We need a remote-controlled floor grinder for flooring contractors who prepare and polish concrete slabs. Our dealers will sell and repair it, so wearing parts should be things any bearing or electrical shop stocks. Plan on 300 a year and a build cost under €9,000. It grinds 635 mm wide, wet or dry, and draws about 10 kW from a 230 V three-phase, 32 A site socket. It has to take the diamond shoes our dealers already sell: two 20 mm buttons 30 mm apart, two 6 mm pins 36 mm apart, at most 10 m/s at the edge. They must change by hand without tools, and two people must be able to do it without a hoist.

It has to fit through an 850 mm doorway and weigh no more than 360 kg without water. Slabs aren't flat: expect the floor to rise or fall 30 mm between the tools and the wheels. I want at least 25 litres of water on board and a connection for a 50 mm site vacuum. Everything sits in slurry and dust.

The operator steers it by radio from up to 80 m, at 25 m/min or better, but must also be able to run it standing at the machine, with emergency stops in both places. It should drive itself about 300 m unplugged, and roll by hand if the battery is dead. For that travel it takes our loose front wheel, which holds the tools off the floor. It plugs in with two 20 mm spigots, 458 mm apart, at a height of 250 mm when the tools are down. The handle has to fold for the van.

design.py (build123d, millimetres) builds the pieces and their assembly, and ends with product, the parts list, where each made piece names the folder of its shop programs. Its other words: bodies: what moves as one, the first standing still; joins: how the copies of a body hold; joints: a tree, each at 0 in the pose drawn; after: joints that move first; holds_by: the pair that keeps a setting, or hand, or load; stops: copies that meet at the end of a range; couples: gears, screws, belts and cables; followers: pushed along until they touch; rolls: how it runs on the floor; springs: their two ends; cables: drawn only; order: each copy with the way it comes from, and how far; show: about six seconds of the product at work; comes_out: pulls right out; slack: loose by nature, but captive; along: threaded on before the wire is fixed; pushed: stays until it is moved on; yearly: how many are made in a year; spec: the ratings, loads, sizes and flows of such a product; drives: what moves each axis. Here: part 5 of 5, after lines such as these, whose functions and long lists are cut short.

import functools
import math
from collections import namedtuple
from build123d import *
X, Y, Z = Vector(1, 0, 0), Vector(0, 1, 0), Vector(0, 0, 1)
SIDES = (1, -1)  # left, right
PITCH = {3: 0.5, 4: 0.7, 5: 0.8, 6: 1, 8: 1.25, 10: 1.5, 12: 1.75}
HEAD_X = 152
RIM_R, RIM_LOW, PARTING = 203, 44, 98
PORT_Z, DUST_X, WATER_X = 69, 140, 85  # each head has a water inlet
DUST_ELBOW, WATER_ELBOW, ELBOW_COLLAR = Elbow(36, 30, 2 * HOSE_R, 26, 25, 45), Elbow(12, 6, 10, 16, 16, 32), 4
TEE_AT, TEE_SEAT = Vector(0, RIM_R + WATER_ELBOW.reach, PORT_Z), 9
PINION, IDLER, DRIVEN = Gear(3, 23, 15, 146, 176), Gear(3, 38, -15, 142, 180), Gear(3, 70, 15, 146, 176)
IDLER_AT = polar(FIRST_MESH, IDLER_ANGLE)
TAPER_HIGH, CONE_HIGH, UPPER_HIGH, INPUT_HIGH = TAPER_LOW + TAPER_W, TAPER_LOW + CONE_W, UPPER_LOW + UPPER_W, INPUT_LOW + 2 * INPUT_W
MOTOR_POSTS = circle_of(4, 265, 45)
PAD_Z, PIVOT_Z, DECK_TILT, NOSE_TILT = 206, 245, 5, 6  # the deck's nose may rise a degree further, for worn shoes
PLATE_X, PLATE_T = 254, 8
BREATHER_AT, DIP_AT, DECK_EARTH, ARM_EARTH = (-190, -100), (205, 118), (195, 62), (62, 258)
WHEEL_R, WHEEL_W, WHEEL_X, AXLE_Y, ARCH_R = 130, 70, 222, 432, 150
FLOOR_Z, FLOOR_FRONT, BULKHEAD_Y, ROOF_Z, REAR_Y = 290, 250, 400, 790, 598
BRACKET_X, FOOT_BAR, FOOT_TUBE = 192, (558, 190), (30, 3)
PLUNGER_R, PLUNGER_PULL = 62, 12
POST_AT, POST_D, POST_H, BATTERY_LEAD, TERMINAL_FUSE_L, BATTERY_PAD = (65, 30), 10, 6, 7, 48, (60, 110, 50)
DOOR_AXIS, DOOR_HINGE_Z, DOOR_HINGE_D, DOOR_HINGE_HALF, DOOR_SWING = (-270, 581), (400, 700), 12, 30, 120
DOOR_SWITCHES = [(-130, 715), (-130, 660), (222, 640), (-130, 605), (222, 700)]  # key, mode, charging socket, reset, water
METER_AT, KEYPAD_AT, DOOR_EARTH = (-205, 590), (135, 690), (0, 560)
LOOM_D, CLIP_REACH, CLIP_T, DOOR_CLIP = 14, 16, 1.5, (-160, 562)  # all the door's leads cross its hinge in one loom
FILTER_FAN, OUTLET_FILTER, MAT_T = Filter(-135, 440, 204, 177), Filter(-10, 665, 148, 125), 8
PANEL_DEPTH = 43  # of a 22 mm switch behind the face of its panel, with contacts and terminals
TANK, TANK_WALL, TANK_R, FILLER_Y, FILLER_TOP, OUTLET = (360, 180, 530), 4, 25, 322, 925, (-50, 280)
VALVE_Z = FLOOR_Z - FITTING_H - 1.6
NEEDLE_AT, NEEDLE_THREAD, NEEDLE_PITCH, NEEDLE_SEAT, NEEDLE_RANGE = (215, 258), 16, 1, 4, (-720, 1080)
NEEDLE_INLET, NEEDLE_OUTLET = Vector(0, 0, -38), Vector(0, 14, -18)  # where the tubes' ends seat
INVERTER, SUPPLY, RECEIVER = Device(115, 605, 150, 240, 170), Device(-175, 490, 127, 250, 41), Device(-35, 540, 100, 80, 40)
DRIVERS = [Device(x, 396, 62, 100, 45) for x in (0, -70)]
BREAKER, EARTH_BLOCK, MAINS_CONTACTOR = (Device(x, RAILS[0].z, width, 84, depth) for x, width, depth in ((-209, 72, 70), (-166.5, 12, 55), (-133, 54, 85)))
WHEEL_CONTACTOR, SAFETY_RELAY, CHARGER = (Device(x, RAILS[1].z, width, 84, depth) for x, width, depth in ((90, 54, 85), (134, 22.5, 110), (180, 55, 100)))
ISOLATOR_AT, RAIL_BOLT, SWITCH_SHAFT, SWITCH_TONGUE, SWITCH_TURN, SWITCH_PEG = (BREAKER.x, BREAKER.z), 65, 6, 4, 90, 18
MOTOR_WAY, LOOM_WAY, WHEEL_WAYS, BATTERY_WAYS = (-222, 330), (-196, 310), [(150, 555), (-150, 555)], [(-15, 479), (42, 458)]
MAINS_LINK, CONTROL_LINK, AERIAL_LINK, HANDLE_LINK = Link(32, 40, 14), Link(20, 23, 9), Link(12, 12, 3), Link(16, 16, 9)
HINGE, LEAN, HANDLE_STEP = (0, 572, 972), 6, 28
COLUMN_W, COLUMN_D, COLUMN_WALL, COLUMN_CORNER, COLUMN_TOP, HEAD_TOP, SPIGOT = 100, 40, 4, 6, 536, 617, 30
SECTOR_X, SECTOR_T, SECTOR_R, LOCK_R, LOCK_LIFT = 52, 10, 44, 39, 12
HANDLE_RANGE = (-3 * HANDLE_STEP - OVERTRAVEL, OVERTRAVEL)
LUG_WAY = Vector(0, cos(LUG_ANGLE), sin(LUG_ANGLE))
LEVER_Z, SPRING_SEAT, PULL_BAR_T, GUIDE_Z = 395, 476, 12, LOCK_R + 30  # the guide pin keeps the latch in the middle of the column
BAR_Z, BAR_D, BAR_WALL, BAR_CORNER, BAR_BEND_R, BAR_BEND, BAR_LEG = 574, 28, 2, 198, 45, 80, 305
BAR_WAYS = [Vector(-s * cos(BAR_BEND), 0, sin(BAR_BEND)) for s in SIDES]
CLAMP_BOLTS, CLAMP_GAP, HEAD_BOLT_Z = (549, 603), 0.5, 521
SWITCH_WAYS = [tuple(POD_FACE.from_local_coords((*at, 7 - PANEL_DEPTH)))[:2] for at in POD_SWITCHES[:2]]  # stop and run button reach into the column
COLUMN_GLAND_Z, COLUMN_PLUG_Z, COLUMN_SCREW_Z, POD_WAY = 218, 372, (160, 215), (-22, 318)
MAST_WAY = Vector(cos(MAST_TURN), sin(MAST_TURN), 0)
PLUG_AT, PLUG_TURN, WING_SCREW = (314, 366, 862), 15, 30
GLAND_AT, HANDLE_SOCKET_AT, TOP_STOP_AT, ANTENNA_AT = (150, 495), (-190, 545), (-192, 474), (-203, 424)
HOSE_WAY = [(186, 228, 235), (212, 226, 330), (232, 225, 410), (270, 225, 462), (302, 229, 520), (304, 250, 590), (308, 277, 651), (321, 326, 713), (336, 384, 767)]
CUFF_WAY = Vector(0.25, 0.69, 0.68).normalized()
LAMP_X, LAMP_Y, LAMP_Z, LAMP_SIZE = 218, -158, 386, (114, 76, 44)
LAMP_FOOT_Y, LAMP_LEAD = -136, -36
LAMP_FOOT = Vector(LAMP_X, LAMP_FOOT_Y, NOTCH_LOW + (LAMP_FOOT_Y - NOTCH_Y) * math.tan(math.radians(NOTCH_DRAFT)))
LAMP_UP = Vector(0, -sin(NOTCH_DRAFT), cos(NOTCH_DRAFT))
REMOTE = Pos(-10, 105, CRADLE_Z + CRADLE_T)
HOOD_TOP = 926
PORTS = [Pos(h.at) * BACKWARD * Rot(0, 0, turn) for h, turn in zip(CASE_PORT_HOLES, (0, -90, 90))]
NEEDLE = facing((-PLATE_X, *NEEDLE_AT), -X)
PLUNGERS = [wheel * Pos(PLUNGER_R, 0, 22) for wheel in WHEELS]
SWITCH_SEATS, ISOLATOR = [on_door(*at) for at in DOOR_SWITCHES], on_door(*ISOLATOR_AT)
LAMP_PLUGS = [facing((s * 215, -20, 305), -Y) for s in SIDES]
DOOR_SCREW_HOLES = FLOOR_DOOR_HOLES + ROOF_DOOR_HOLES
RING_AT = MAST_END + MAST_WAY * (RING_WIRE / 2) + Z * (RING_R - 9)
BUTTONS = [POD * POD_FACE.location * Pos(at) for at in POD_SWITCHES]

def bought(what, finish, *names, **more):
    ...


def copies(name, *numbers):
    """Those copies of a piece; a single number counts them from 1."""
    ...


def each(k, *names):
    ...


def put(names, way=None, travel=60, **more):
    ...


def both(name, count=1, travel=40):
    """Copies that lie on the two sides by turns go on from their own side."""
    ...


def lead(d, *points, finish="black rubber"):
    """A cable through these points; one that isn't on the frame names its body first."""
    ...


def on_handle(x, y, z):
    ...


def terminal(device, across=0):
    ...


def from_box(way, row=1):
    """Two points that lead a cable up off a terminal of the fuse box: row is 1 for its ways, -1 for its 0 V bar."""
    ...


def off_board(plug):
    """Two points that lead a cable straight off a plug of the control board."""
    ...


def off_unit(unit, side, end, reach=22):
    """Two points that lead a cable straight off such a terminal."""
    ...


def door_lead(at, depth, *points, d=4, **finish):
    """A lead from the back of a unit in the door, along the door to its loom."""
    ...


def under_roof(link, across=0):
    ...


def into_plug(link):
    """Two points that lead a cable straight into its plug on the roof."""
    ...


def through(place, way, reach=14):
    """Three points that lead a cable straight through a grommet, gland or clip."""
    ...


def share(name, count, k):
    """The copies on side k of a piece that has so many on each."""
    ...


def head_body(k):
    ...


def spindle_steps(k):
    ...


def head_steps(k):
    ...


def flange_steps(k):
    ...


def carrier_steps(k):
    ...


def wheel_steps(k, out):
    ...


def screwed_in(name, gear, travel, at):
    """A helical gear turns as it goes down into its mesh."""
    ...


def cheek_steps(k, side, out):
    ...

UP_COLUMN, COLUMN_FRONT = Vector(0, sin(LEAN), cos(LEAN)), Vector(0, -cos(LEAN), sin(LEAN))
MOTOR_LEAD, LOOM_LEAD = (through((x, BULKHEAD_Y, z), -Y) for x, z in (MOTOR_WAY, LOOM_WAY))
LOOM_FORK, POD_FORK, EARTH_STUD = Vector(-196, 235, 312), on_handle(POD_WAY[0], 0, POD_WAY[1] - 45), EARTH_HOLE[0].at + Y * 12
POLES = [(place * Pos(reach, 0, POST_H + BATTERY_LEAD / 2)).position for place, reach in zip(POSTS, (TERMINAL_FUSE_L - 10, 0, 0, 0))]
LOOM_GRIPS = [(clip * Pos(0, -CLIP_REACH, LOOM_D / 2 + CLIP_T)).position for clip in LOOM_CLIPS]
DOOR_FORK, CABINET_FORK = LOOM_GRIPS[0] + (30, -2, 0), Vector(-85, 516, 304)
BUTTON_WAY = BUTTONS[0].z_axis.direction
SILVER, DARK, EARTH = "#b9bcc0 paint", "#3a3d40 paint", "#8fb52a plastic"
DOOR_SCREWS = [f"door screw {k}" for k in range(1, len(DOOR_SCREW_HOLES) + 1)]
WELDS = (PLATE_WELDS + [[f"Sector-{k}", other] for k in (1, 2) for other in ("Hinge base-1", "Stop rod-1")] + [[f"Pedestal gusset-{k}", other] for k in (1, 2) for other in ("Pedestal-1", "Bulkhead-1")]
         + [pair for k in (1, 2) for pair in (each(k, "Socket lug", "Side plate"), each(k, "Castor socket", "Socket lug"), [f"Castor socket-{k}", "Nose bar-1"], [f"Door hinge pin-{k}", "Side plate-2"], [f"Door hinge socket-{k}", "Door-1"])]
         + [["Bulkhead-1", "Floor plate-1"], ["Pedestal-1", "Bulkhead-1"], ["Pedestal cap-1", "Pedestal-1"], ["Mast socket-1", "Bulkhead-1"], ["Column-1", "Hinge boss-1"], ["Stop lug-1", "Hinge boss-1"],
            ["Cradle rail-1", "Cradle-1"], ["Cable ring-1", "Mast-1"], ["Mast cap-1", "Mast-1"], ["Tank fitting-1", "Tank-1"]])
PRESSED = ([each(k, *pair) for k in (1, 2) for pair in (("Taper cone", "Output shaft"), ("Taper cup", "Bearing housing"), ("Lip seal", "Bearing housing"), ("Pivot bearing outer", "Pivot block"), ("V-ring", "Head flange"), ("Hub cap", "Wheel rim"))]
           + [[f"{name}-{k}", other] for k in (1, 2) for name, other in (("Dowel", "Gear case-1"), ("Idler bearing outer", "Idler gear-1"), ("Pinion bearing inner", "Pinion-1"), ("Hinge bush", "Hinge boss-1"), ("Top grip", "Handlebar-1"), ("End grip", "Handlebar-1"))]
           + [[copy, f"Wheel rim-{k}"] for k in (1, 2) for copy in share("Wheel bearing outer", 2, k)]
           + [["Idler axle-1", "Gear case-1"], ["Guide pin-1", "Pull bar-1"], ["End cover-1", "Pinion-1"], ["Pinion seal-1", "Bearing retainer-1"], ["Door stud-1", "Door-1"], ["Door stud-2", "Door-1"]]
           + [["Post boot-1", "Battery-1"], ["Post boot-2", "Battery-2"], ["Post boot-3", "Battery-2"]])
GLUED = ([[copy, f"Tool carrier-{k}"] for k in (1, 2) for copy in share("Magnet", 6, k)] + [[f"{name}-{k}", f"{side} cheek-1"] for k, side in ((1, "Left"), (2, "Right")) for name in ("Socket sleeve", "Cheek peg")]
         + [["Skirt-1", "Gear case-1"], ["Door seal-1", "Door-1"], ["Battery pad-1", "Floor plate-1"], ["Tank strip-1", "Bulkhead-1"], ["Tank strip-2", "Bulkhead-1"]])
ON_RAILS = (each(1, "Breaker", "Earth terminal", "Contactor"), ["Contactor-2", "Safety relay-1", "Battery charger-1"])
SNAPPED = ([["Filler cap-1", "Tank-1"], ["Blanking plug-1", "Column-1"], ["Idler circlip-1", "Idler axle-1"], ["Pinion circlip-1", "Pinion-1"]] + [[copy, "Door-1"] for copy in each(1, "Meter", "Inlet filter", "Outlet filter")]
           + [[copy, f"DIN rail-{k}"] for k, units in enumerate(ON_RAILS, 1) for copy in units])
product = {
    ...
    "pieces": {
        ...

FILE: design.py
        **bought("foam grip 28 x 167 with closed end", "black foam", "End grip", material="foam"),
        **bought("weld-in disc 16 x 3", "polished stainless steel", "Mast cap", material="stainless steel 304"),
        **bought("blanking plug 24 mm", "black plastic", "Blanking plug", material="HDPE"),
    },
    "bodies": {
        "frame": ["Floor plate-1"],
        "deck": (each(1, "Gear case", "Gear cover", "Skirt", "Dust elbow", "Water tee", "Idler axle", "Idler circlip", "Bearing retainer", "Pinion seal", "Breather", "Dip plug", "Motor stator") + each(3, "Earth washer", "Earth stud")
                 + [copy for name in ("Dowel", "Oil plug", "Bearing housing", "Seal guard", "O-ring", "Lip seal", "Taper cup", "Upper bearing outer", "Bearing cap", "Idler bearing inner", "Pinion bearing outer", "Pivot block", "Pivot bearing outer", "Water elbow") for copy in copies(name, 2)]
                 + copies("Cover screw", 14) + copies("Shim", 4) + copies("Housing screw", 8) + copies("Cap screw", 6) + copies("Retainer screw", 3) + copies("Motor bolt", 4) + copies("Block screw", 4) + copies("Buffer", 4)),
        "rotor": each(1, "Motor rotor", "Pinion", "Pinion circlip", "End cover") + copies("Pinion bearing inner", 2),
        "idler": ["Idler gear-1"] + copies("Idler bearing outer", 2),
        "left head": head_body(1) + each(1, "Gear key", "Driven gear", "Short spacer"),
        "right head": head_body(2) + ["Long spacer-1"],
        **{f"{side} {name}": names for k, side in ((1, "left"), (2, "right")) for name, names in (
            ("axle", each(k, "Gearmotor shaft", "Drive disc", "Wheel spacer", "Wheel washer", "Wheel screw") + share("Wheel bearing inner", 2, k)),
            ("wheel", each(k, "Wheel rim", "Tyre", "Hub cap", "Plunger body") + share("Wheel bearing outer", 2, k)), ("pin", [f"Plunger pin-{k}"]))},
        "handle": (each(1, "Column", "Hinge boss", "Stop lug", "Lock spring", "Column head", "Bar clamp", "Clamp screw", "Pod gasket", "Control pod", "Stop button body", "Stop button head", "Run button body",
                        "Run button head", "Direction switch", "Speed pot body", "Speed pot knob", "Steering pot body", "Steering pot knob", "Blanking plug", "Control gland")
                   + ["Small panel nut-2"] + copies("Panel nut", 8, 9, 10, 11) + copies("Pod screw", 4) + copies("Hinge bush", 2) + copies("Head screw", 2) + copies("Column screw", 2)),
        "bar": ["Handlebar-1"] + copies("Top grip", 2) + copies("End grip", 2),
        "bar lever": ["Clamp lever-1"],
        "latch": each(1, "Pull bar", "Guide pin", "Lock pin", "Lock screw", "Release lever"),
        "door": (each(1, "Door", "Door seal", "Door washer", "Door nut", "Loom clip", "Loom nut", "Key switch", "Mode selector", "Charging socket", "Water switch", "Reset button body", "Reset button head", "Main switch plate",
                      "Meter", "Keypad", "Inlet filter", "Fan", "Fan mat", "Outlet filter", "Outlet mat")
                 + [copy for name in ("Door hinge socket", "Door stud", "Keypad screw", "Keypad nut") for copy in copies(name, 2)] + copies("Panel nut", 6)),
        **{name: each(k, "Door screw", "Door screw washer") for k, name in enumerate(DOOR_SCREWS, 1)},
        "main switch": ["Main switch knob-1"],
        "breaker": ["Breaker shaft-1"],
        "needle": ["Needle valve knob-1"],
        "plug": each(1, "Plug body", "Plug sleeve"),
    },
    # Liquid gasket on the gearbox's flat joints, and thread locker on every screw that turns or shakes, are not drawn
    "joins": ([[*pair, kind] for kind, pairs in (("weld", WELDS), ("press", PRESSED), ("glue", GLUED), ("snap", SNAPPED)) for pair in pairs]
              + [[*each(k, "Diamond shoe", "Magnet"), "magnet"] for k in range(1, 13)]
              + [["Remote base-1", "Cradle-1", "rests"], ["Remote belt-1", "Hood-1", "rests"], ["Hose clip-1", "Dust hose-1", "clamp"]]
              + [[copy, "Hose cuff-1", "clamp"] for copy in copies("Cuff clamp", 2)]),
    "joints": [
        {"name": "deck tilt", "type": "hinge", "on": "frame", "moves": "deck", "at": [0, 0, PIVOT_Z], "axis": [1, 0, 0], "range": [-NOSE_TILT, DECK_TILT], "holds_by": "load"},

        {"name": "motor", "type": "hinge", "on": "deck", "moves": "rotor", "at": [0, 0, INPUT_HIGH], "axis": [0, 0, 1]},
        {"name": "idler", "type": "hinge", "on": "deck", "moves": "idler", "at": [*IDLER_AT, IDLER.high], "axis": [0, 0, 1]},
        *[joint for side, s, pin in zip(("left", "right"), SIDES, PLUNGERS) for joint in (
            {"name": f"{side} head", "type": "hinge", "on": "deck", "moves": f"{side} head", "at": [s * HEAD_X, 0, TAPER_HIGH], "axis": [0, 0, 1]},
            {"name": f"{side} drive", "type": "hinge", "on": "frame", "moves": f"{side} axle", "at": [s * BRACKET_X, AXLE_Y, WHEEL_R], "axis": [1, 0, 0]},
            {"name": f"{side} freewheel", "type": "hinge", "on": f"{side} axle", "moves": f"{side} wheel", "at": [s * WHEEL_X, AXLE_Y, WHEEL_R], "axis": [1, 0, 0], "after": {f"{side} pin": PLUNGER_PULL},
             "holds_by": each(1 + (s < 0), "Plunger pin", "Drive disc")},
            {"name": f"{side} pin", "type": "slide", "on": f"{side} wheel", "moves": f"{side} pin", "at": list(pin.position), "axis": [s, 0, 0], "range": [0, PLUNGER_PULL], "holds_by": each(1 + (s < 0), "Plunger pin", "Plunger body")})],
        {"name": "handle", "type": "hinge", "on": "frame", "moves": "handle", "at": list(HINGE), "axis": [1, 0, 0], "range": list(HANDLE_RANGE), "after": {"release": LOCK_LIFT}, "holds_by": ["Lock pin-1", "Sector-1"]},
        {"name": "release", "type": "slide", "on": "handle", "moves": "latch", "at": list(HINGE + UP_COLUMN * LOCK_R), "axis": list(UP_COLUMN), "range": [0, LOCK_LIFT]},
        {"name": "bar lever", "type": "screw", "on": "handle", "moves": "bar lever", "at": list(on_handle(0, 0, CLAMP_BOLTS[1])[1]), "axis": list(COLUMN_FRONT), "pitch": PITCH[8], "range": [0, 15 * 360], "comes_out": True,
         "holds_by": ["Clamp lever-1", "Bar clamp-1"]},
        {"name": "bar", "type": "hinge", "on": "handle", "moves": "bar", "at": list(on_handle(0, 0, BAR_Z)[1]), "axis": [1, 0, 0], "after": {"bar lever": 180}, "holds_by": ["Bar clamp-1", "Handlebar-1"]},
        *[{"name": name, "type": "screw", "on": "frame", "moves": name, "at": list(hole.at), "axis": [0, 1, 0], "pitch": hole.pitch, "range": [0, 8 * 360], "comes_out": True} for name, hole in zip(DOOR_SCREWS, DOOR_SCREW_HOLES)],
        {"name": "door", "type": "hinge", "on": "frame", "moves": "door", "at": [*DOOR_AXIS, DOOR_HINGE_Z[0]], "axis": [0, 0, 1], "range": [0, DOOR_SWING], "after": {name: 8 * 360 for name in DOOR_SCREWS}, "holds_by": "hand"},
        {"name": "main switch", "type": "hinge", "on": "door", "moves": "main switch", "at": list(ISOLATOR.position), "axis": [0, -1, 0], "range": [0, SWITCH_TURN], "holds_by": each(1, "Main switch knob", "Main switch plate")},
        {"name": "breaker", "type": "hinge", "on": "frame", "moves": "breaker", "at": [BREAKER.x, BULKHEAD_Y + BREAKER.depth, BREAKER.z], "axis": [0, -1, 0], "holds_by": each(1, "Breaker shaft", "Breaker")},
        {"name": "water flow", "type": "screw", "on": "frame", "moves": "needle", "at": list(NEEDLE.position), "axis": [-1, 0, 0], "pitch": NEEDLE_PITCH, "range": list(NEEDLE_RANGE), "holds_by": each(1, "Needle valve knob", "Needle valve body")},
        {"name": "plug", "type": "ball", "on": "frame", "moves": "plug", "at": list(Vector(PLUG_AT) + Z * 200), "axis": [0, 0, 1], "slack": True},  # it hangs on its cable
    ],
    "stops": [{"joint": "deck tilt", "at": DECK_TILT, "between": ["Buffer-1", "Side plate-1"]}, {"joint": "deck tilt", "at": -NOSE_TILT, "between": ["Buffer-2", "Side plate-1"]},
              {"joint": "handle", "at": HANDLE_RANGE[1], "between": ["Stop lug-1", "Stop rod-1"]}, {"joint": "handle", "at": HANDLE_RANGE[0], "between": ["Column-1", "Stop rod-1"]},
              {"joint": "release", "at": 0, "between": ["Lock pin-1", "Sector-1"]}, {"joint": "release", "at": LOCK_LIFT, "between": ["Lock pin-1", "Column-1"]},
              {"joint": "bar lever", "at": 0, "between": ["Clamp lever-1", "Bar clamp-1"]}, *[{"joint": "main switch", "at": at, "between": each(1, "Main switch knob", "Main switch plate")} for at in (0, SWITCH_TURN)],
              {"joint": "door", "at": 0, "between": ["Door seal-1", "Side plate-1"]}, {"joint": "door", "at": DOOR_SWING, "between": each(1, "Door", "Door hinge pin")},
              *[{"joint": "water flow", "at": at, "between": each(1, "Needle valve knob", "Needle valve body")} for at in NEEDLE_RANGE],
              *[{"joint": f"{side} pin", "at": at, "between": each(k, "Plunger pin", "Plunger body")} for k, side in ((1, "left"), (2, "right")) for at in (0, PLUNGER_PULL)]],
    "couples": [{"follows": "idler", "drive": "motor", "ratio": -PINION.teeth / IDLER.teeth, "between": ["Idler gear-1", "Pinion-1"]},
                {"follows": "left head", "drive": "idler", "ratio": -IDLER.teeth / DRIVEN.teeth, "between": ["Driven gear-1", "Idler gear-1"]},
                {"follows": "right head", "drive": "left head", "ratio": -1, "between": ["Coupling gear-2", "Coupling gear-1"]}],
    "followers": [{"joint": "breaker", "between": each(1, "Breaker shaft", "Main switch knob"), "pushed": True}],
    "drives": [{"joint": "motor", "by": ["Motor stator-1", "Motor rotor-1"], "rated": 49, "peak": 74, "speed": 8700},
               *[{"joint": f"{side} drive", "by": each(k, "Gearmotor case", "Gearmotor shaft"), "rated": 60, "peak": 120, "speed": 225} for k, side in ((1, "left"), (2, "right"))]],
    "rolls": {"along": [0, -1, 0], "wheels": [["left drive", "Tyre-1"], ["right drive", "Tyre-2"]]},
    "springs": [{"copy": "Lock spring-1", "from": ["latch", list(HINGE + UP_COLUMN * SPRING_SEAT)], "to": ["handle", list(HINGE + UP_COLUMN * (COLUMN_TOP - SPIGOT))]}],
    # Mains, three phases of 230 V, 32 A: plug, roof inlet, breaker with leakage protection (worked from the door), contactor, inverter, shielded lead to the main motor (27 A).
    #   At rated load the inverter takes 24 A through its choke, the power supply 4.8 A and the charger 0.4 A: 29 A in all.
    #   Earth goes from the inlet to its terminal, and from there to the inverter (and on in the motor's lead), the power supply and a stud on the bulkhead;
    #   from that to one on the door, and from a stud on the frame's arm by a strap to one on the deck.
    # 27 V, 37 A: the power supply feeds the fuse box. The two 12 V batteries feed it through the 60 A fuse on their plus post and the box's blocking diode, so only the 3 A charger,
    #   or one at the charging socket, charges them, each through a 5 A way of its own. Their other posts wear boots, and both leads rise through the floor inside the tray.
    #   The key switch (2 A way) works the box's relay. Behind that lie the control board (5 A) and, each through a 30 A way and a pole of the second contactor, the wheel drivers (40 A peak),
    #   whose leads carry the phases and Hall signals of their motors (21 A).
    # 0 V: batteries, power supply, charger, board and each wheel driver have a black lead of their own to the box's 100 A bar. The drivers' inputs are opto-isolated, so no motor current can take their signal leads.
    # The board makes 5 V for its controller and the pod's two pots, feeds the safety relay, fan, meter and receiver, and switches the lamps (1.5 A) and water valve.
    #   Receiver, pod, selector and water switch are its inputs, at 24 V through dividers, filters and clamps; it gives the inverter and the wheel drivers their speed and direction.
    #   The handle's plug uses all its 12 poles: four for the stop button, 24 V, Run, forward, reverse, 5 V, 0 V and a wiper for each pot. The hood's has 17, for the top stop's four as well.
    # Ordinary stop: the pod's direction switch in its middle, or the remote's, takes the run signal off the inverter, which ramps the heads down and stays on the mains.
    # Emergency stop: each of the safety relay's two channels runs through the top stop, the pod's red button and one of the receiver's stop relays. All of them are live
    #   in both modes, so the remote must be on in Hand too. The key selector only tells the controller whose commands to take: in Hand it ignores the radio's, in Remote the pod's Run.
    #   The relay's four outputs carry the two contactors' coils, the inverter's two safe-torque-off inputs, and the board's SAFE line, which feeds the drivers' enable relay. So heads and wheels are each cut in two ways.
    #   It closes again only when the door's reset button is pressed and let go, and only if the mirror contacts show both contactors open.
    #   The controller reads SAFE, the mains contact and the inverter's ready contact, clears every command when one drops or the mode changes, and waits for a fresh Run. The worms hold the wheels; there is no brake.
    # The door's leads and its earth cross the hinge in one loom, clipped to door and side plate, with 40 mm more than the open door needs.
    # The hood's leads let it hang 170 mm over its place while they are plugged in; the handle's loop has 80 mm more than its folded reach.
    # The last entries are the water tubes (solenoid, needle valve, tee, one elbow a head), slack at either end of the deck's tilt, and the hidden end of the dust hose, whose bends give the 28 mm that it moves.
    # Lugs and ties are not drawn
    "cables": [
        lead(14, ("plug", Vector(PLUG_AT) + Z * 110), ("plug", Vector(PLUG_AT) + Z * 160), Vector(PLUG_AT) + Z * 200, RING_AT + MAST_WAY * 34 - Z * 40, RING_AT + Z * 7, RING_AT + (-32, 32, -12), (237, 455, 1103), (195, 478, 1045),
             *through((*GLAND_AT, HOOD_TOP + 8), -Z, 22), (168, 488, 866), (203, 452, 842), (190, 395, 838), (130, 368, 838), (60, 392, 838), (0, 412, 838), (-60, 385, 838), (-120, 378, 836), (-150, 420, 834), *into_plug(MAINS_LINK)),
        lead(10, under_roof(MAINS_LINK, -4), (-160, 516, 740), (-180, 495, 716), *off_unit(BREAKER, 1, 1)[::-1]),
        lead(6, under_roof(MAINS_LINK, 6), (-146, 505, 745), (-163, 480, 728), *off_unit(EARTH_BLOCK, 1, 1)[::-1], finish=EARTH),
        lead(6, *off_unit(EARTH_BLOCK, 1, -1), (-152, 466, 614), (-95, 452, 616), (-76, 430, 620), EARTH_STUD, finish=EARTH),
        lead(6, *off_unit(EARTH_BLOCK, -1, -1), (-150, 480, 600), (-50, 492, 520), (5, 525, 460), (42, 554, 462), terminal(INVERTER, -63), finish=EARTH),
        lead(4, *off_unit(EARTH_BLOCK, -1, -1), (-165, 456, 590), (-160, 454, 400), (-158, 446, 378), terminal(SUPPLY, 17), finish=EARTH),
        lead(5, (PLATE_X - 12, *ARM_EARTH), (228, 66, 264), (208, 80, 266), ("deck", (195, 74, 245)), ("deck", (*DECK_EARTH, PAD_Z + 12)), finish=EARTH),
        lead(10, *off_unit(BREAKER, 1, -1), (-180, 498, 628), (-155, 512, 627), (-130, 503, 629), *off_unit(MAINS_CONTACTOR, 1, -1)[::-1]),
        lead(10, *off_unit(MAINS_CONTACTOR, 1, 1), (-85, 515, 700), (-10, 520, 600), (15, 520, 480), (80, 548, 438), (132, 568, 438), (157, 570, 465), terminal(INVERTER, 47)),
        lead(7, *off_unit(BREAKER, -1, -1), (-222, 478, 590), (-180, 478, 440), (-132, 462, 382), terminal(SUPPLY, 51)),
        lead(5, *off_unit(BREAKER, -1, -1), (-200, 486, 590), (-60, 480, 475), (120, 505, 452), (185, 512, 436), *off_unit(CHARGER, 1, 1)[::-1]),
        lead(14, terminal(INVERTER, -47), (64, 580, 465), (20, 560, 405), (-40, 500, 360), (-130, 470, 335), (-205, 452, 330), *MOTOR_LEAD, (-208, 250, 330), (-170, 185, 305), ("deck", (-124, 126, 312)), ("deck", (-106, 106, 355)), finish="orange rubber"),
        lead(10, *from_box(1), (12, 538, 366), (-14, 512, 380), (-60, 500, 385), (-160, 482, 385), (-190, 455, 376), terminal(SUPPLY, -17), finish="red rubber"),
        lead(10, *from_box(3, -1), (34, 500, 372), (0, 494, 384), (-60, 488, 398), (-160, 490, 400), (-202, 464, 384), terminal(SUPPLY, -34)),
        lead(BATTERY_LEAD, *from_box(0), (2, 540, 360), (-8, 510, 346), (-14, 486, 324), *through((*BATTERY_WAYS[0], FLOOR_Z), -Z, 10), (-8, 479, 261), POLES[0] - X * 14, POLES[0], finish="red rubber"),
        lead(BATTERY_LEAD, POLES[1], (POLES[1] + POLES[2]) / 2, POLES[2]),
        lead(BATTERY_LEAD, *from_box(2, -1), (39, 484, 358), (42, 462, 336), *through((*BATTERY_WAYS[1], FLOOR_Z), -Z, 10), (42, 450, 260), (42, 428, 252), (42, 362, 252), POLES[3] + (-14, 14, 0), POLES[3]),
        lead(4, *off_unit(CHARGER, 1, -1), (170, 535, 348), (128, 556, 358), *from_box(7)[::-1], finish="red rubber"),
        lead(4, *off_unit(CHARGER, -1, -1), (156, 520, 346), (124, 526, 356), *from_box(7, -1)[::-1]),
        *[lead(7, *from_box(3 + k), (62 + 24 * k, 532, 372), *off_unit(WHEEL_CONTACTOR, s, -1)[::-1], finish="red rubber") for k, s in enumerate(SIDES[::-1])],
        *[lead(7, *from_box(way, -1), (driver.x / 2 + 4, 486, 352), (driver.x - 10, 458, 347), terminal(driver, -9.5)) for way, driver in zip((1, 0), DRIVERS)],
        *[lead(7, *off_unit(WHEEL_CONTACTOR, s, 1), (58 + 12 * s, 508 + 4 * s, 422), (30, 502 + 4 * s, 402), (driver.x - 8, 472, 368), terminal(driver, -19), finish="red rubber") for s, driver in zip(SIDES[::-1], DRIVERS)],
        *[lead(10, terminal(driver, 10), (driver.x + 20 * s, 468, 328), (at[0] - 35 * s, 476, 318), (at[0] - 3 * s, 500, 332), (at[0], 536, 332), *through((*at, FLOOR_Z), -Z), (at[0], 540, 250), (at[0], 505, 240), (at[0], 400, 240), (at[0], 340, 223))
          for s, driver, at in zip(SIDES, DRIVERS, WHEEL_WAYS)],
        *[lead(4, *off_board(plug), (-60, 456, 700), (driver.x - 12, 462, 600), (driver.x - 12, 468, 400), (driver.x - 4, 458, 356), terminal(driver)) for plug, driver in zip(("Left driver", "Right driver"), DRIVERS)],
        lead(4, *from_box(2), (26, 520, 420), (8, 466, 600), *off_board("Supply")[::-1], finish="red rubber"),
        lead(4, *from_box(4, -1), (48, 500, 420), (14, 468, 596), *off_board("Supply")[::-1]),
        lead(5, terminal(RECEIVER), (-28, 458, 524), (-20, 456, 690), *off_board("Receiver")[::-1]),
        lead(5, terminal(INVERTER, -16), (80, 584, 496), (32, 578, 510), (26, 480, 600), (16, 458, 695), *off_board("Inverter")[::-1]),
        lead(4, terminal(SUPPLY, -51), (-225, 448, 384), (-200, 458, 430), (-120, 456, 560), (-72, 455, 622), *off_board("Mains contact")[::-1]),
        # the safety relay's leads: stop loops, receiver, reset, safe torque off, both contactors and the board
        lead(5, *off_unit(SAFETY_RELAY, 1, 1), (185, 520, 450), (212, 505, 520), (212, 500, 700), (170, 492, 745), (118, 490, 752), under_roof(CONTROL_LINK, 4)),
        lead(4, *off_unit(SAFETY_RELAY, -1, 1), (100, 520, 440), (20, 478, 478), (3, 450, 503), terminal(RECEIVER, 38)),
        lead(5, *off_unit(SAFETY_RELAY, 1, -1), (138, 540, 380), (132, 578, 455), terminal(INVERTER, 16)),
        lead(4, *off_unit(SAFETY_RELAY, -1, -1), (114, 520, 344), (102, 506, 345), *off_unit(WHEEL_CONTACTOR, 1, -1)[::-1]),
        lead(4, *off_unit(SAFETY_RELAY, -1, 1), (95, 512, 444), (15, 500, 480), (-70, 505, 590), (-132, 495, 618), *off_unit(MAINS_CONTACTOR, -1, -1)[::-1]),
        lead(4, *off_unit(SAFETY_RELAY, -1, 1), (90, 505, 448), (28, 480, 470), (-40, 462, 610), *off_board("Safety contact")[::-1]),
        # the door's leads, its loom, and their ways on to the earth stud, fuse box, safety relay, board and inverter
        door_lead(DOOR_EARTH, 12, (-8, 582, 556), (-40, 586, 548), finish=EARTH),
        door_lead((FILTER_FAN.x + 40, FILTER_FAN.z + 50), 78, (-88, 516, 508), (-80, 530, 534), (-84, 572, 546)),
        *[door_lead(at, PANEL_DEPTH, (at[0] + 8, 549, at[1] - 10), (-100 + 5 * k, 562, at[1] - 34), (-86, 584, 560), d=d) for k, (at, d) in enumerate(((DOOR_SWITCHES[0], 4), (DOOR_SWITCHES[1], 5), (DOOR_SWITCHES[3], 4)))],
        *[door_lead(at, PANEL_DEPTH, (at[0] + 6, 550, at[1] - 12), (240 - 5 * k, 570, at[1] - 36), (205, 590, 560 - 5 * k), (120, 594, 541 - 4 * k), (-40, 594, 541 - 4 * k)) for k, at in enumerate((DOOR_SWITCHES[4], DOOR_SWITCHES[2]))],
        door_lead(METER_AT, 35, (-196, 556, 586), (-140, 552, 572), (-96, 566, 556)),
        door_lead(KEYPAD_AT, 0, (KEYPAD_AT[0], 592, KEYPAD_AT[1] - 1), (132, 584, 670), (110, 592, 570), (60, 594, 545), (-40, 594, 545)),
        lead(LOOM_D, ("door", DOOR_FORK), *(("door", p) for p in through(LOOM_GRIPS[0], -X, 9)), ("door", (-198, 574, 546)), (-222, 536, 530), (-232, 516, 482), (-236, 530, 430), (-243, 558, 390),
             *through(LOOM_GRIPS[1], -Z, 9), (-234, 556, 312), (-196, 530, 302), (-140, 516, 302), CABINET_FORK),
        lead(4, CABINET_FORK, (-66, 514, 318), (-88, 508, 420), (-94, 476, 560), (-80, 440, 612), EARTH_STUD, finish=EARTH),
        *[lead(4, CABINET_FORK, (-45, 540, 306), (-10, 578, 330), (way * 12 - 10, 580, 356), *from_box(way)[::-1]) for way in (5, 6)],
        lead(4, CABINET_FORK, (-56, 520, 318), (-32, 526, 408), (40, 522, 440), (100, 524, 434), *off_unit(SAFETY_RELAY, -1, 1)[::-1]),
        lead(5, CABINET_FORK, (-62, 520, 322), (-52, 514, 430), (-26, 474, 640), (-14, 460, 712), *off_board("Door")[::-1]),
        lead(4, CABINET_FORK, (-66, 518, 322), (-62, 515, 430), (-36, 470, 600), *off_board("Fan")[::-1]),
        lead(4, CABINET_FORK, (-54, 526, 316), (-10, 560, 400), (70, 582, 456), (108, 580, 484), terminal(INVERTER)),
        # through the roof to the hood and the handle
        lead(5, *off_board("Pod"), (-10, 462, 734), (60, 484, 742), (100, 490, 752), under_roof(CONTROL_LINK, -4)),
        lead(3, under_roof(AERIAL_LINK), (-90, 484, 740), (-80, 462, 600), (-74, 450, 525), terminal(RECEIVER, -38)),
        lead(9, *through((*HANDLE_SOCKET_AT, HOOD_TOP - 28), -Z, 10), (-180, 530, 868), (-130, 470, 878), (-70, 420, 872), (0, 440, 868), (50, 415, 860), (95, 412, 836), *into_plug(CONTROL_LINK)),
        lead(5, (*TOP_STOP_AT, HOOD_TOP - PANEL_DEPTH), (-186, 470, 862), (-130, 460, 868), (-70, 412, 864), (0, 432, 862), (50, 408, 854), (95, 408, 832), *into_plug(CONTROL_LINK)),
        lead(3, (*ANTENNA_AT, HOOD_TOP - 10), (-205, 430, 880), (-218, 470, 835), (-215, 500, 805), (-205, 440, 800), (-150, 412, 802), (-98, 432, 816), *into_plug(AERIAL_LINK)),
        lead(9, *through((*HANDLE_SOCKET_AT, HOOD_TOP + 42), Z, 12), (-198, 578, 1040), on_handle(-203, 55, 145), on_handle(-177, 58, 190), on_handle(-127, 26, 212),
             *(on_handle(x, 0, COLUMN_GLAND_Z) for x in (-90, -65, -40)), on_handle(-19, 0, COLUMN_GLAND_Z + 24), POD_FORK),
        *[lead(3, POD_FORK, on_handle(-20, -12, POD_WAY[1] + 30), on_handle(-18, -12, z - 22), ("handle", (place * Pos(-10 * (x == 0), 0, 3 * (x == 0) - PANEL_DEPTH)).position)) for place, (x, z) in zip(BUTTONS, SWITCH_WAYS)],
        *[lead(3, POD_FORK, on_handle(POD_WAY[0], -8, POD_WAY[1] - 6), on_handle(POD_WAY[0], -24, POD_WAY[1]), ("handle", (place * Pos(-12, -8, -depth)).position), ("handle", (place * Pos(-5, 0, -depth)).position))
          for place, depth in zip(BUTTONS[2:], (24, PANEL_DEPTH))],
        lead(3, *(("handle", (place * Pos(x, y, -PANEL_DEPTH)).position) for place, x, y in ((BUTTONS[3], 3, 8), (BUTTONS[4], -3, -8)))),  # on from the speed pot to the steering pot
        # one loom to the water valve and the lamps
        lead(7, *off_board("Lamps"), (-22, 466, 626), (-100, 470, 560), (-150, 466, 400), (-188, 445, 322), *LOOM_LEAD, LOOM_FORK),
        lead(4, LOOM_FORK, (-170, 205, 290), (-110, 222, 252), (OUTLET[0] - 15, OUTLET[1] - 35, VALVE_Z - 30), (OUTLET[0], OUTLET[1] - 17, VALVE_Z - 30)),
        *[lead(4, LOOM_FORK, (-200 + 20 * s, 200, 330), *[(-130, 192, 325), (130, 192, 325), (180, 180, 322)] * (s > 0), (s * 215, 120, 312), (s * 205, 75, 372), (s * 212, 42, 325), *(plug.position + Y * y for y in (40, 24, 0, -24, -40)), (s * 202, -95, 298),
               *through((s * (LAMP_X + LAMP_LEAD), LAMP_FOOT.Y, LAMP_FOOT.Z - 4), LAMP_UP, 10), (s * (LAMP_X + LAMP_LEAD), LAMP_Y + 20, LAMP_Z - 32)) for s, plug in zip(SIDES, LAMP_PLUGS)],
        # the straps from the belt to the remote's guard
        *[lead(6, (s * 80, 277, 902), (s * 92, 238, 885), (s * 102, 204, 868), (REMOTE * Pos(s * 108, 74, 144)).position, finish="black fabric") for s in SIDES],
        lead(WATER_ELBOW.hose, *through((*OUTLET, VALVE_Z - 62), -Z, 12), (-58, 268, 172), (-80, 238, 168), (-108, 216, 196), (-140, 212, 240),
             *((NEEDLE * Pos(NEEDLE_INLET - Z * z)).position for z in (40, 20, 0)), finish="clear"),
        lead(WATER_ELBOW.hose, *((NEEDLE * Pos(NEEDLE_OUTLET + Y * y)).position for y in (0, 20, 40)), (-218, 222, 168), (-170, 230, 146), (-100, 232, 142), (-40, 230, 150),
             *(("deck", TEE_AT + way) for way in ((-8, 3, 66), Z * (TEE_SEAT + 24), Z * TEE_SEAT)), finish="clear"),
        *[lead(WATER_ELBOW.hose, ("deck", TEE_AT + X * s * TEE_SEAT), ("deck", (port * Pos(0, WATER_ELBOW.seat, WATER_ELBOW.reach)).position), finish="clear") for s, port in zip(SIDES, PORTS[1:])],
        lead(DUST_ELBOW.hose, Vector(HOSE_WAY[0]), Vector(HOSE_WAY[0]) + (-10, 0, -35), *(("deck", (PORTS[0] * Pos(0, y, DUST_ELBOW.reach)).position) for y in (DUST_ELBOW.mouth + 20, DUST_ELBOW.seat)), finish="black plastic"),
    ],
    "order": [
        *[steps(k) for k in (1, 2) for steps in (spindle_steps, flange_steps, carrier_steps)],
        {"group": "idler", "steps": [put("Idler gear-1"), put(each(1, "Idler bearing inner", "Idler bearing outer"), -Z, 20), put(each(2, "Idler bearing inner", "Idler bearing outer"), Z, 20)]},
        {"group": "pinion", "steps": [put("Pinion-1"), put("End cover-1", -Z, 15), *[put(each(k, "Pinion bearing inner", "Pinion bearing outer"), Z, 50) for k in (1, 2)], put("Pinion circlip-1", Z, 15)]},
        *[{"group": f"block {k}", "steps": [put(f"Pivot block-{k}"), put(each(k, "Pivot bearing inner", "Pivot bearing outer"), X * s, 30)]} for k, s in enumerate(SIDES, 1)],
        {"group": "deck", "steps": [
            put("Gear case-1"), put("@spindle 1", -Z, 190), put("@spindle 2", -Z, 190), put(copies("Seal guard", 2), -Z), put(copies("Housing screw", 8), -Z), put("Coupling gear-1", Z, 125), put("Coupling gear-2", Z, 125),
            put("Driven gear-1", Z, 90), put(["Short spacer-1", "Long spacer-1"], Z, 90), put("Idler axle-1", Z, 100), screwed_in("@idler", IDLER, 60, IDLER_AT), put("Idler circlip-1", Z, 25),
            put(copies("Dowel", 2), Z, 30), put("Gear cover-1", Z, 100), put(copies("Cover screw", 14), Z),
            *[put(each(k, "Upper bearing inner", "Upper bearing outer"), Z) for k in (1, 2)], put(copies("Tab washer", 2), Z), put(copies("Locknut", 2), Z),
            put(copies("Shim", 1, 3), Y, 70), put(copies("Shim", 2, 4), -Y, 70), put(copies("Bearing cap", 2), Z), put(copies("Cap screw", 6), Z),
            screwed_in("@pinion", PINION, 110, (0, 0)), put("Bearing retainer-1", Z), put(copies("Retainer screw", 3), Z), put("Pinion seal-1", Z, 20),
            put(["Breather-1", "Dip plug-1", "Earth washer-3"], Z, 30), put("Earth stud-3", Z, 30),
            put(["@block 1", "@block 2"], Z), put(copies("Block screw", 4), Z), put(copies("Buffer", 4), Z, 30), put(["Motor stator-1", "Motor rotor-1"], Z, 100), *[put(f"Motor bolt-{k}", path=[[0, 0, 36], [x, y, 0]]) for k, (x, y) in enumerate(MOTOR_POSTS, 1)], put(copies("Oil plug", 2), -Z),
            *head_steps(1), *head_steps(2), put(["Dust elbow-1", "Water tee-1"] + copies("Water elbow", 2), Y, 30), put("Skirt-1", in_place="wound")]},
        {"group": "door", "steps": [put("Door-1"), put(copies("Door hinge socket", 2), -X, 30), put(copies("Door stud", 2), Y, 20), put(each(1, "Door washer", "Loom clip"), -Y, 20), put(each(1, "Door nut", "Loom nut"), -Y, 20),
                                    put("Door seal-1", -Y, 40), put(each(1, "Key switch", "Mode selector", "Charging socket", "Water switch", "Meter", "Keypad"), Y),
                                    *[put(each(1, *unit), Y, 90) for unit in (("Reset button body", "Reset button head"), ("Main switch plate", "Main switch knob"), ("Inlet filter", "Fan", "Fan mat"), ("Outlet filter", "Outlet mat"))],
                                    put(copies("Panel nut", 6), -Y), put(copies("Keypad screw", 2), Y, 20), put(copies("Keypad nut", 2), -Y, 20)]},
        {"group": "tank", "steps": [put("Tank-1"), put("Tank fitting-1", -Z)]},
        {"group": "batteries", "steps": [put("Battery tray-1"), put("Battery-1", Z, 200), put("Battery-2", Z, 200), put(["Battery fuse-1"] + copies("Post boot", 3), Z, 30)]},
        {"group": "cradle", "steps": [put("Cradle-1"), put("Cradle rail-1", Z)]},
        {"group": "hood", "steps": [put("Hood-1"), put("@cradle", -Y, 300),
                                    *[put(copies(name, k, k + 2), path=[list(X * x * s), [0, 0, z]]) for k, s in enumerate(SIDES, 1) for name, x, z in (("Cradle screw", -30, 300), ("Cradle washer", 20, -450), ("Cradle nut", 20, -450))],
                                    put("Antenna seal-1", Z, 30), put(each(1, "Supply gland", "Handle socket", "Antenna"), Z, 30), put(["Top stop body-1", "Top stop head-1"], Z),
                                    put(["Panel nut-7"] + each(1, "Small panel nut", "Supply gland nut", "Control gland nut"), path=[[0, 0, -600]])]},
        {"group": "mast", "steps": [put("Mast-1"), put("Mast cap-1", MAST_WAY), put("Cable ring-1", MAST_WAY)]},
        {"group": "hinge", "steps": [put("Hinge base-1"), put(copies("Sector", 2), Z), put("Stop rod-1", X, 130)]},
        {"group": "pod", "steps": [put("Control pod-1"), *[put(each(1, *names), BUTTON_WAY) for names in (("Stop button body", "Stop button head"), ("Run button body", "Run button head"), ("Speed pot body", "Speed pot knob"), ("Steering pot body", "Steering pot knob"), ("Direction switch",))],
                                   put(copies("Panel nut", 8, 9, 10, 11) + ["Small panel nut-2"], -BUTTON_WAY, 70)]},
        {"group": "handlebar", "steps": [put("Handlebar-1"), put(copies("Top grip", 2), along="Handlebar-1"), *[put(f"End grip-{k}", -way.rotate(Axis.X, -LEAN), 180) for k, way in enumerate(BAR_WAYS, 1)]]},
        {"group": "pull bar", "steps": [put("Pull bar-1"), put("Guide pin-1", X, 60)]},
        {"group": "column", "steps": [
            put("Column-1"), put("Hinge boss-1", -UP_COLUMN), put("Stop lug-1", LUG_WAY, 30), *both("Hinge bush"), put("@pull bar", UP_COLUMN, 530), put("Release lever-1", -X, 80),
            put("Lock spring-1", UP_COLUMN, 90), put("Column head-1", UP_COLUMN), *both("Head screw"), put("Control gland-1", -X, 20), put(["Blanking plug-1"] + copies("Column screw", 2), X, 20), put("Pod gasket-1", COLUMN_FRONT), put("@pod", COLUMN_FRONT),
            put(copies("Pod screw", 4), -COLUMN_FRONT, 70), put("@handlebar", COLUMN_FRONT, 80), put("Bar clamp-1", COLUMN_FRONT), put(["Clamp screw-1", "Clamp lever-1"], COLUMN_FRONT)]},
        put("Floor plate-1"), put("Bulkhead-1", Z), *both("Side plate"), put("Nose bar-1", -Y), put(copies("Socket lug", 2), Z), put(copies("Castor socket", 2), -Y, 100), put(copies("Door hinge pin", 2), -X, 30),
        put(copies("Drive bracket", 2), -Z), put("Foot bar-1", Y), put(["Pedestal-1", "Mast socket-1"], Z), put(copies("Pedestal gusset", 2), -Y), put("Pedestal cap-1", Z),
        put(["Wall grommet-1", "Small grommet-3"], Y, 20), put(copies("Plate grommet", 2) + copies("Small grommet", 2), Z, 20), put(each(1, "Mains inlet", "Hood socket", "Antenna socket"), Z, 30),
        *wheel_steps(1, X), *wheel_steps(2, -X), put("Battery pad-1", -Z, 250), put("@batteries", -Z, 250), put(copies("Tray screw", 4), -Z, 20),
        put(copies("Finger guard", 2), Y, 220), put(copies("Guard screw", 1, 3), -X), put(copies("Guard screw", 2, 4), X), put("Earth washer-2", -X, 20), put("Earth stud-2", -X, 20), put("Earth washer-1", Y, 20),
        put(copies("Board standoff", 4) + ["Earth stud-1"], Y, 20), put(each(1, "Inverter", "Power supply", "Receiver", "Control board") + copies("DIN rail", 2) + copies("Wheel driver", 2), Y, 210),
        put(copies("Rail washer", 4), Y, 210), put(copies("Cabinet screw", 16) + copies("Board screw", 4), Y, 210),
        *[put(names, path=[[0, 0, 60], [0, 150, 0]]) for names in ("Fuse box-1", copies("Cabinet screw", 17, 18))], put(ON_RAILS[0] + ["Breaker shaft-1"], Y, 210), put(ON_RAILS[1], Y, 210),
        *both("Side screw"), put("Loom clip-2", X, 20), put("Loom nut-2", X, 20),
        put("@door", path=[[0, 0, 25], [0, 100, 0]], turn={"at": [*DOOR_AXIS, 0], "axis": [0, 0, 1], "angle": 90}), put(copies("Door screw washer", 6), Y, 20), put(copies("Door screw", 6), Y, 20), *both("Vent mat"), *both("Vent plate"), *both("Vent screw", 4),
        put(copies("Tank strip", 2), -Y), put("@tank", Z, 550), put("Tank strap-1", -Y, 200), put(copies("Strap screw", 2), -Y, 20), put("Valve seal-1", -Z, 30), put("Water valve-1", -Z, 30),
        put("@deck", -Z, 700), put(copies("Pivot shim", 2), Z, 50), *both("Pivot pin"), put(copies("Pivot screw", 1, 2), X, 20), put(copies("Pivot screw", 3, 4), -X, 20), *both("Shell standoff", 5),
        put("Left fender-1", X), put("Right fender-1", -X), *both("Fender screw", 3), put("Apron-1", Z, 900), put("Name plate-1", -Y), put(copies("Name plate screw", 4), -Y, 20),
        put(each(1, "Needle valve body", "Needle valve knob"), X, 40), put("Needle valve nut-1", -X, 40),
        put(each(1, "Mains coupler", "Hood plug", "Antenna plug"), Z, 30), put("@hood", Z, 700),
        *both("Shell washer", 4), put("Shell washer-9", -X, 20), *both("Shell screw", 4), put("Shell screw-9", -X, 20), put(["Dust hose-1", "Hose cuff-1"], in_place="threaded"), *[put(copy, CUFF_WAY, 70) for copy in copies("Cuff clamp", 2)], put("Hose clip-1", X), put("Clip screw-1", X, 20), *cheek_steps(1, "Left", X), *cheek_steps(2, "Right", -X),
        put("Filler cap-1", Z), put("@mast", Z, 230), put("Wing screw-1", X, 30), put(["Plug body-1", "Plug sleeve-1"], X, 100),
        put("@hinge", Z), put(copies("Hinge screw", 4), Z), put("@column", -LUG_WAY, 120), put("Hinge axle-1", X, 130), put("Lock pin-1", X, 150), put("Lock screw-1", -COLUMN_FRONT, 30),
        *both("Axle washer"), *both("Axle screw"), put("Handle plug-1", Z, 30),
        put(each(1, "Remote base", "Remote console", "Remote guard", "Remote stop"), Z, 250), put("Remote belt-1", Z, 100),
    ],
    "show": [{"light": True, "seconds": 0.4}, {"move": {"motor": 2160, "roll": 400}, "seconds": 2, "steady": True}, {"move": {"motor": 3960, "roll": 0}, "seconds": 1.6, "steady": True},
             {"move": {"release": LOCK_LIFT}, "seconds": 0.2}, {"move": {"handle": -2 * HANDLE_STEP}, "seconds": 0.8}, {"move": {"release": 0, "bar lever": 180}, "seconds": 0.3},
             {"move": {"bar": 150}, "seconds": 0.8}, {"move": {"bar lever": 0}, "seconds": 0.3}],
    "spec": {"grams": 320000, "volts": 230, "watts": 10000,
             "flows": [{"of": "air", "in": [DUST_X, RIM_R - 8, PORT_Z], "out": list((PORTS[0] * Pos(0, DUST_ELBOW.seat, DUST_ELBOW.reach)).position), "bore": 25},
                       {"of": "water", "in": list((NEEDLE * Pos(NEEDLE_INLET)).position), "out": list((NEEDLE * Pos(NEEDLE_OUTLET)).position), "open": {"water flow": NEEDLE_RANGE[1]}, "shut": {"water flow": NEEDLE_RANGE[0]}, "bore": 2},
                       *[{"of": "water", "in": list((port * Pos(0, WATER_ELBOW.seat, WATER_ELBOW.reach)).position), "out": list(port.position - Y * 8), "bore": 5} for port in PORTS[1:]]]},
}
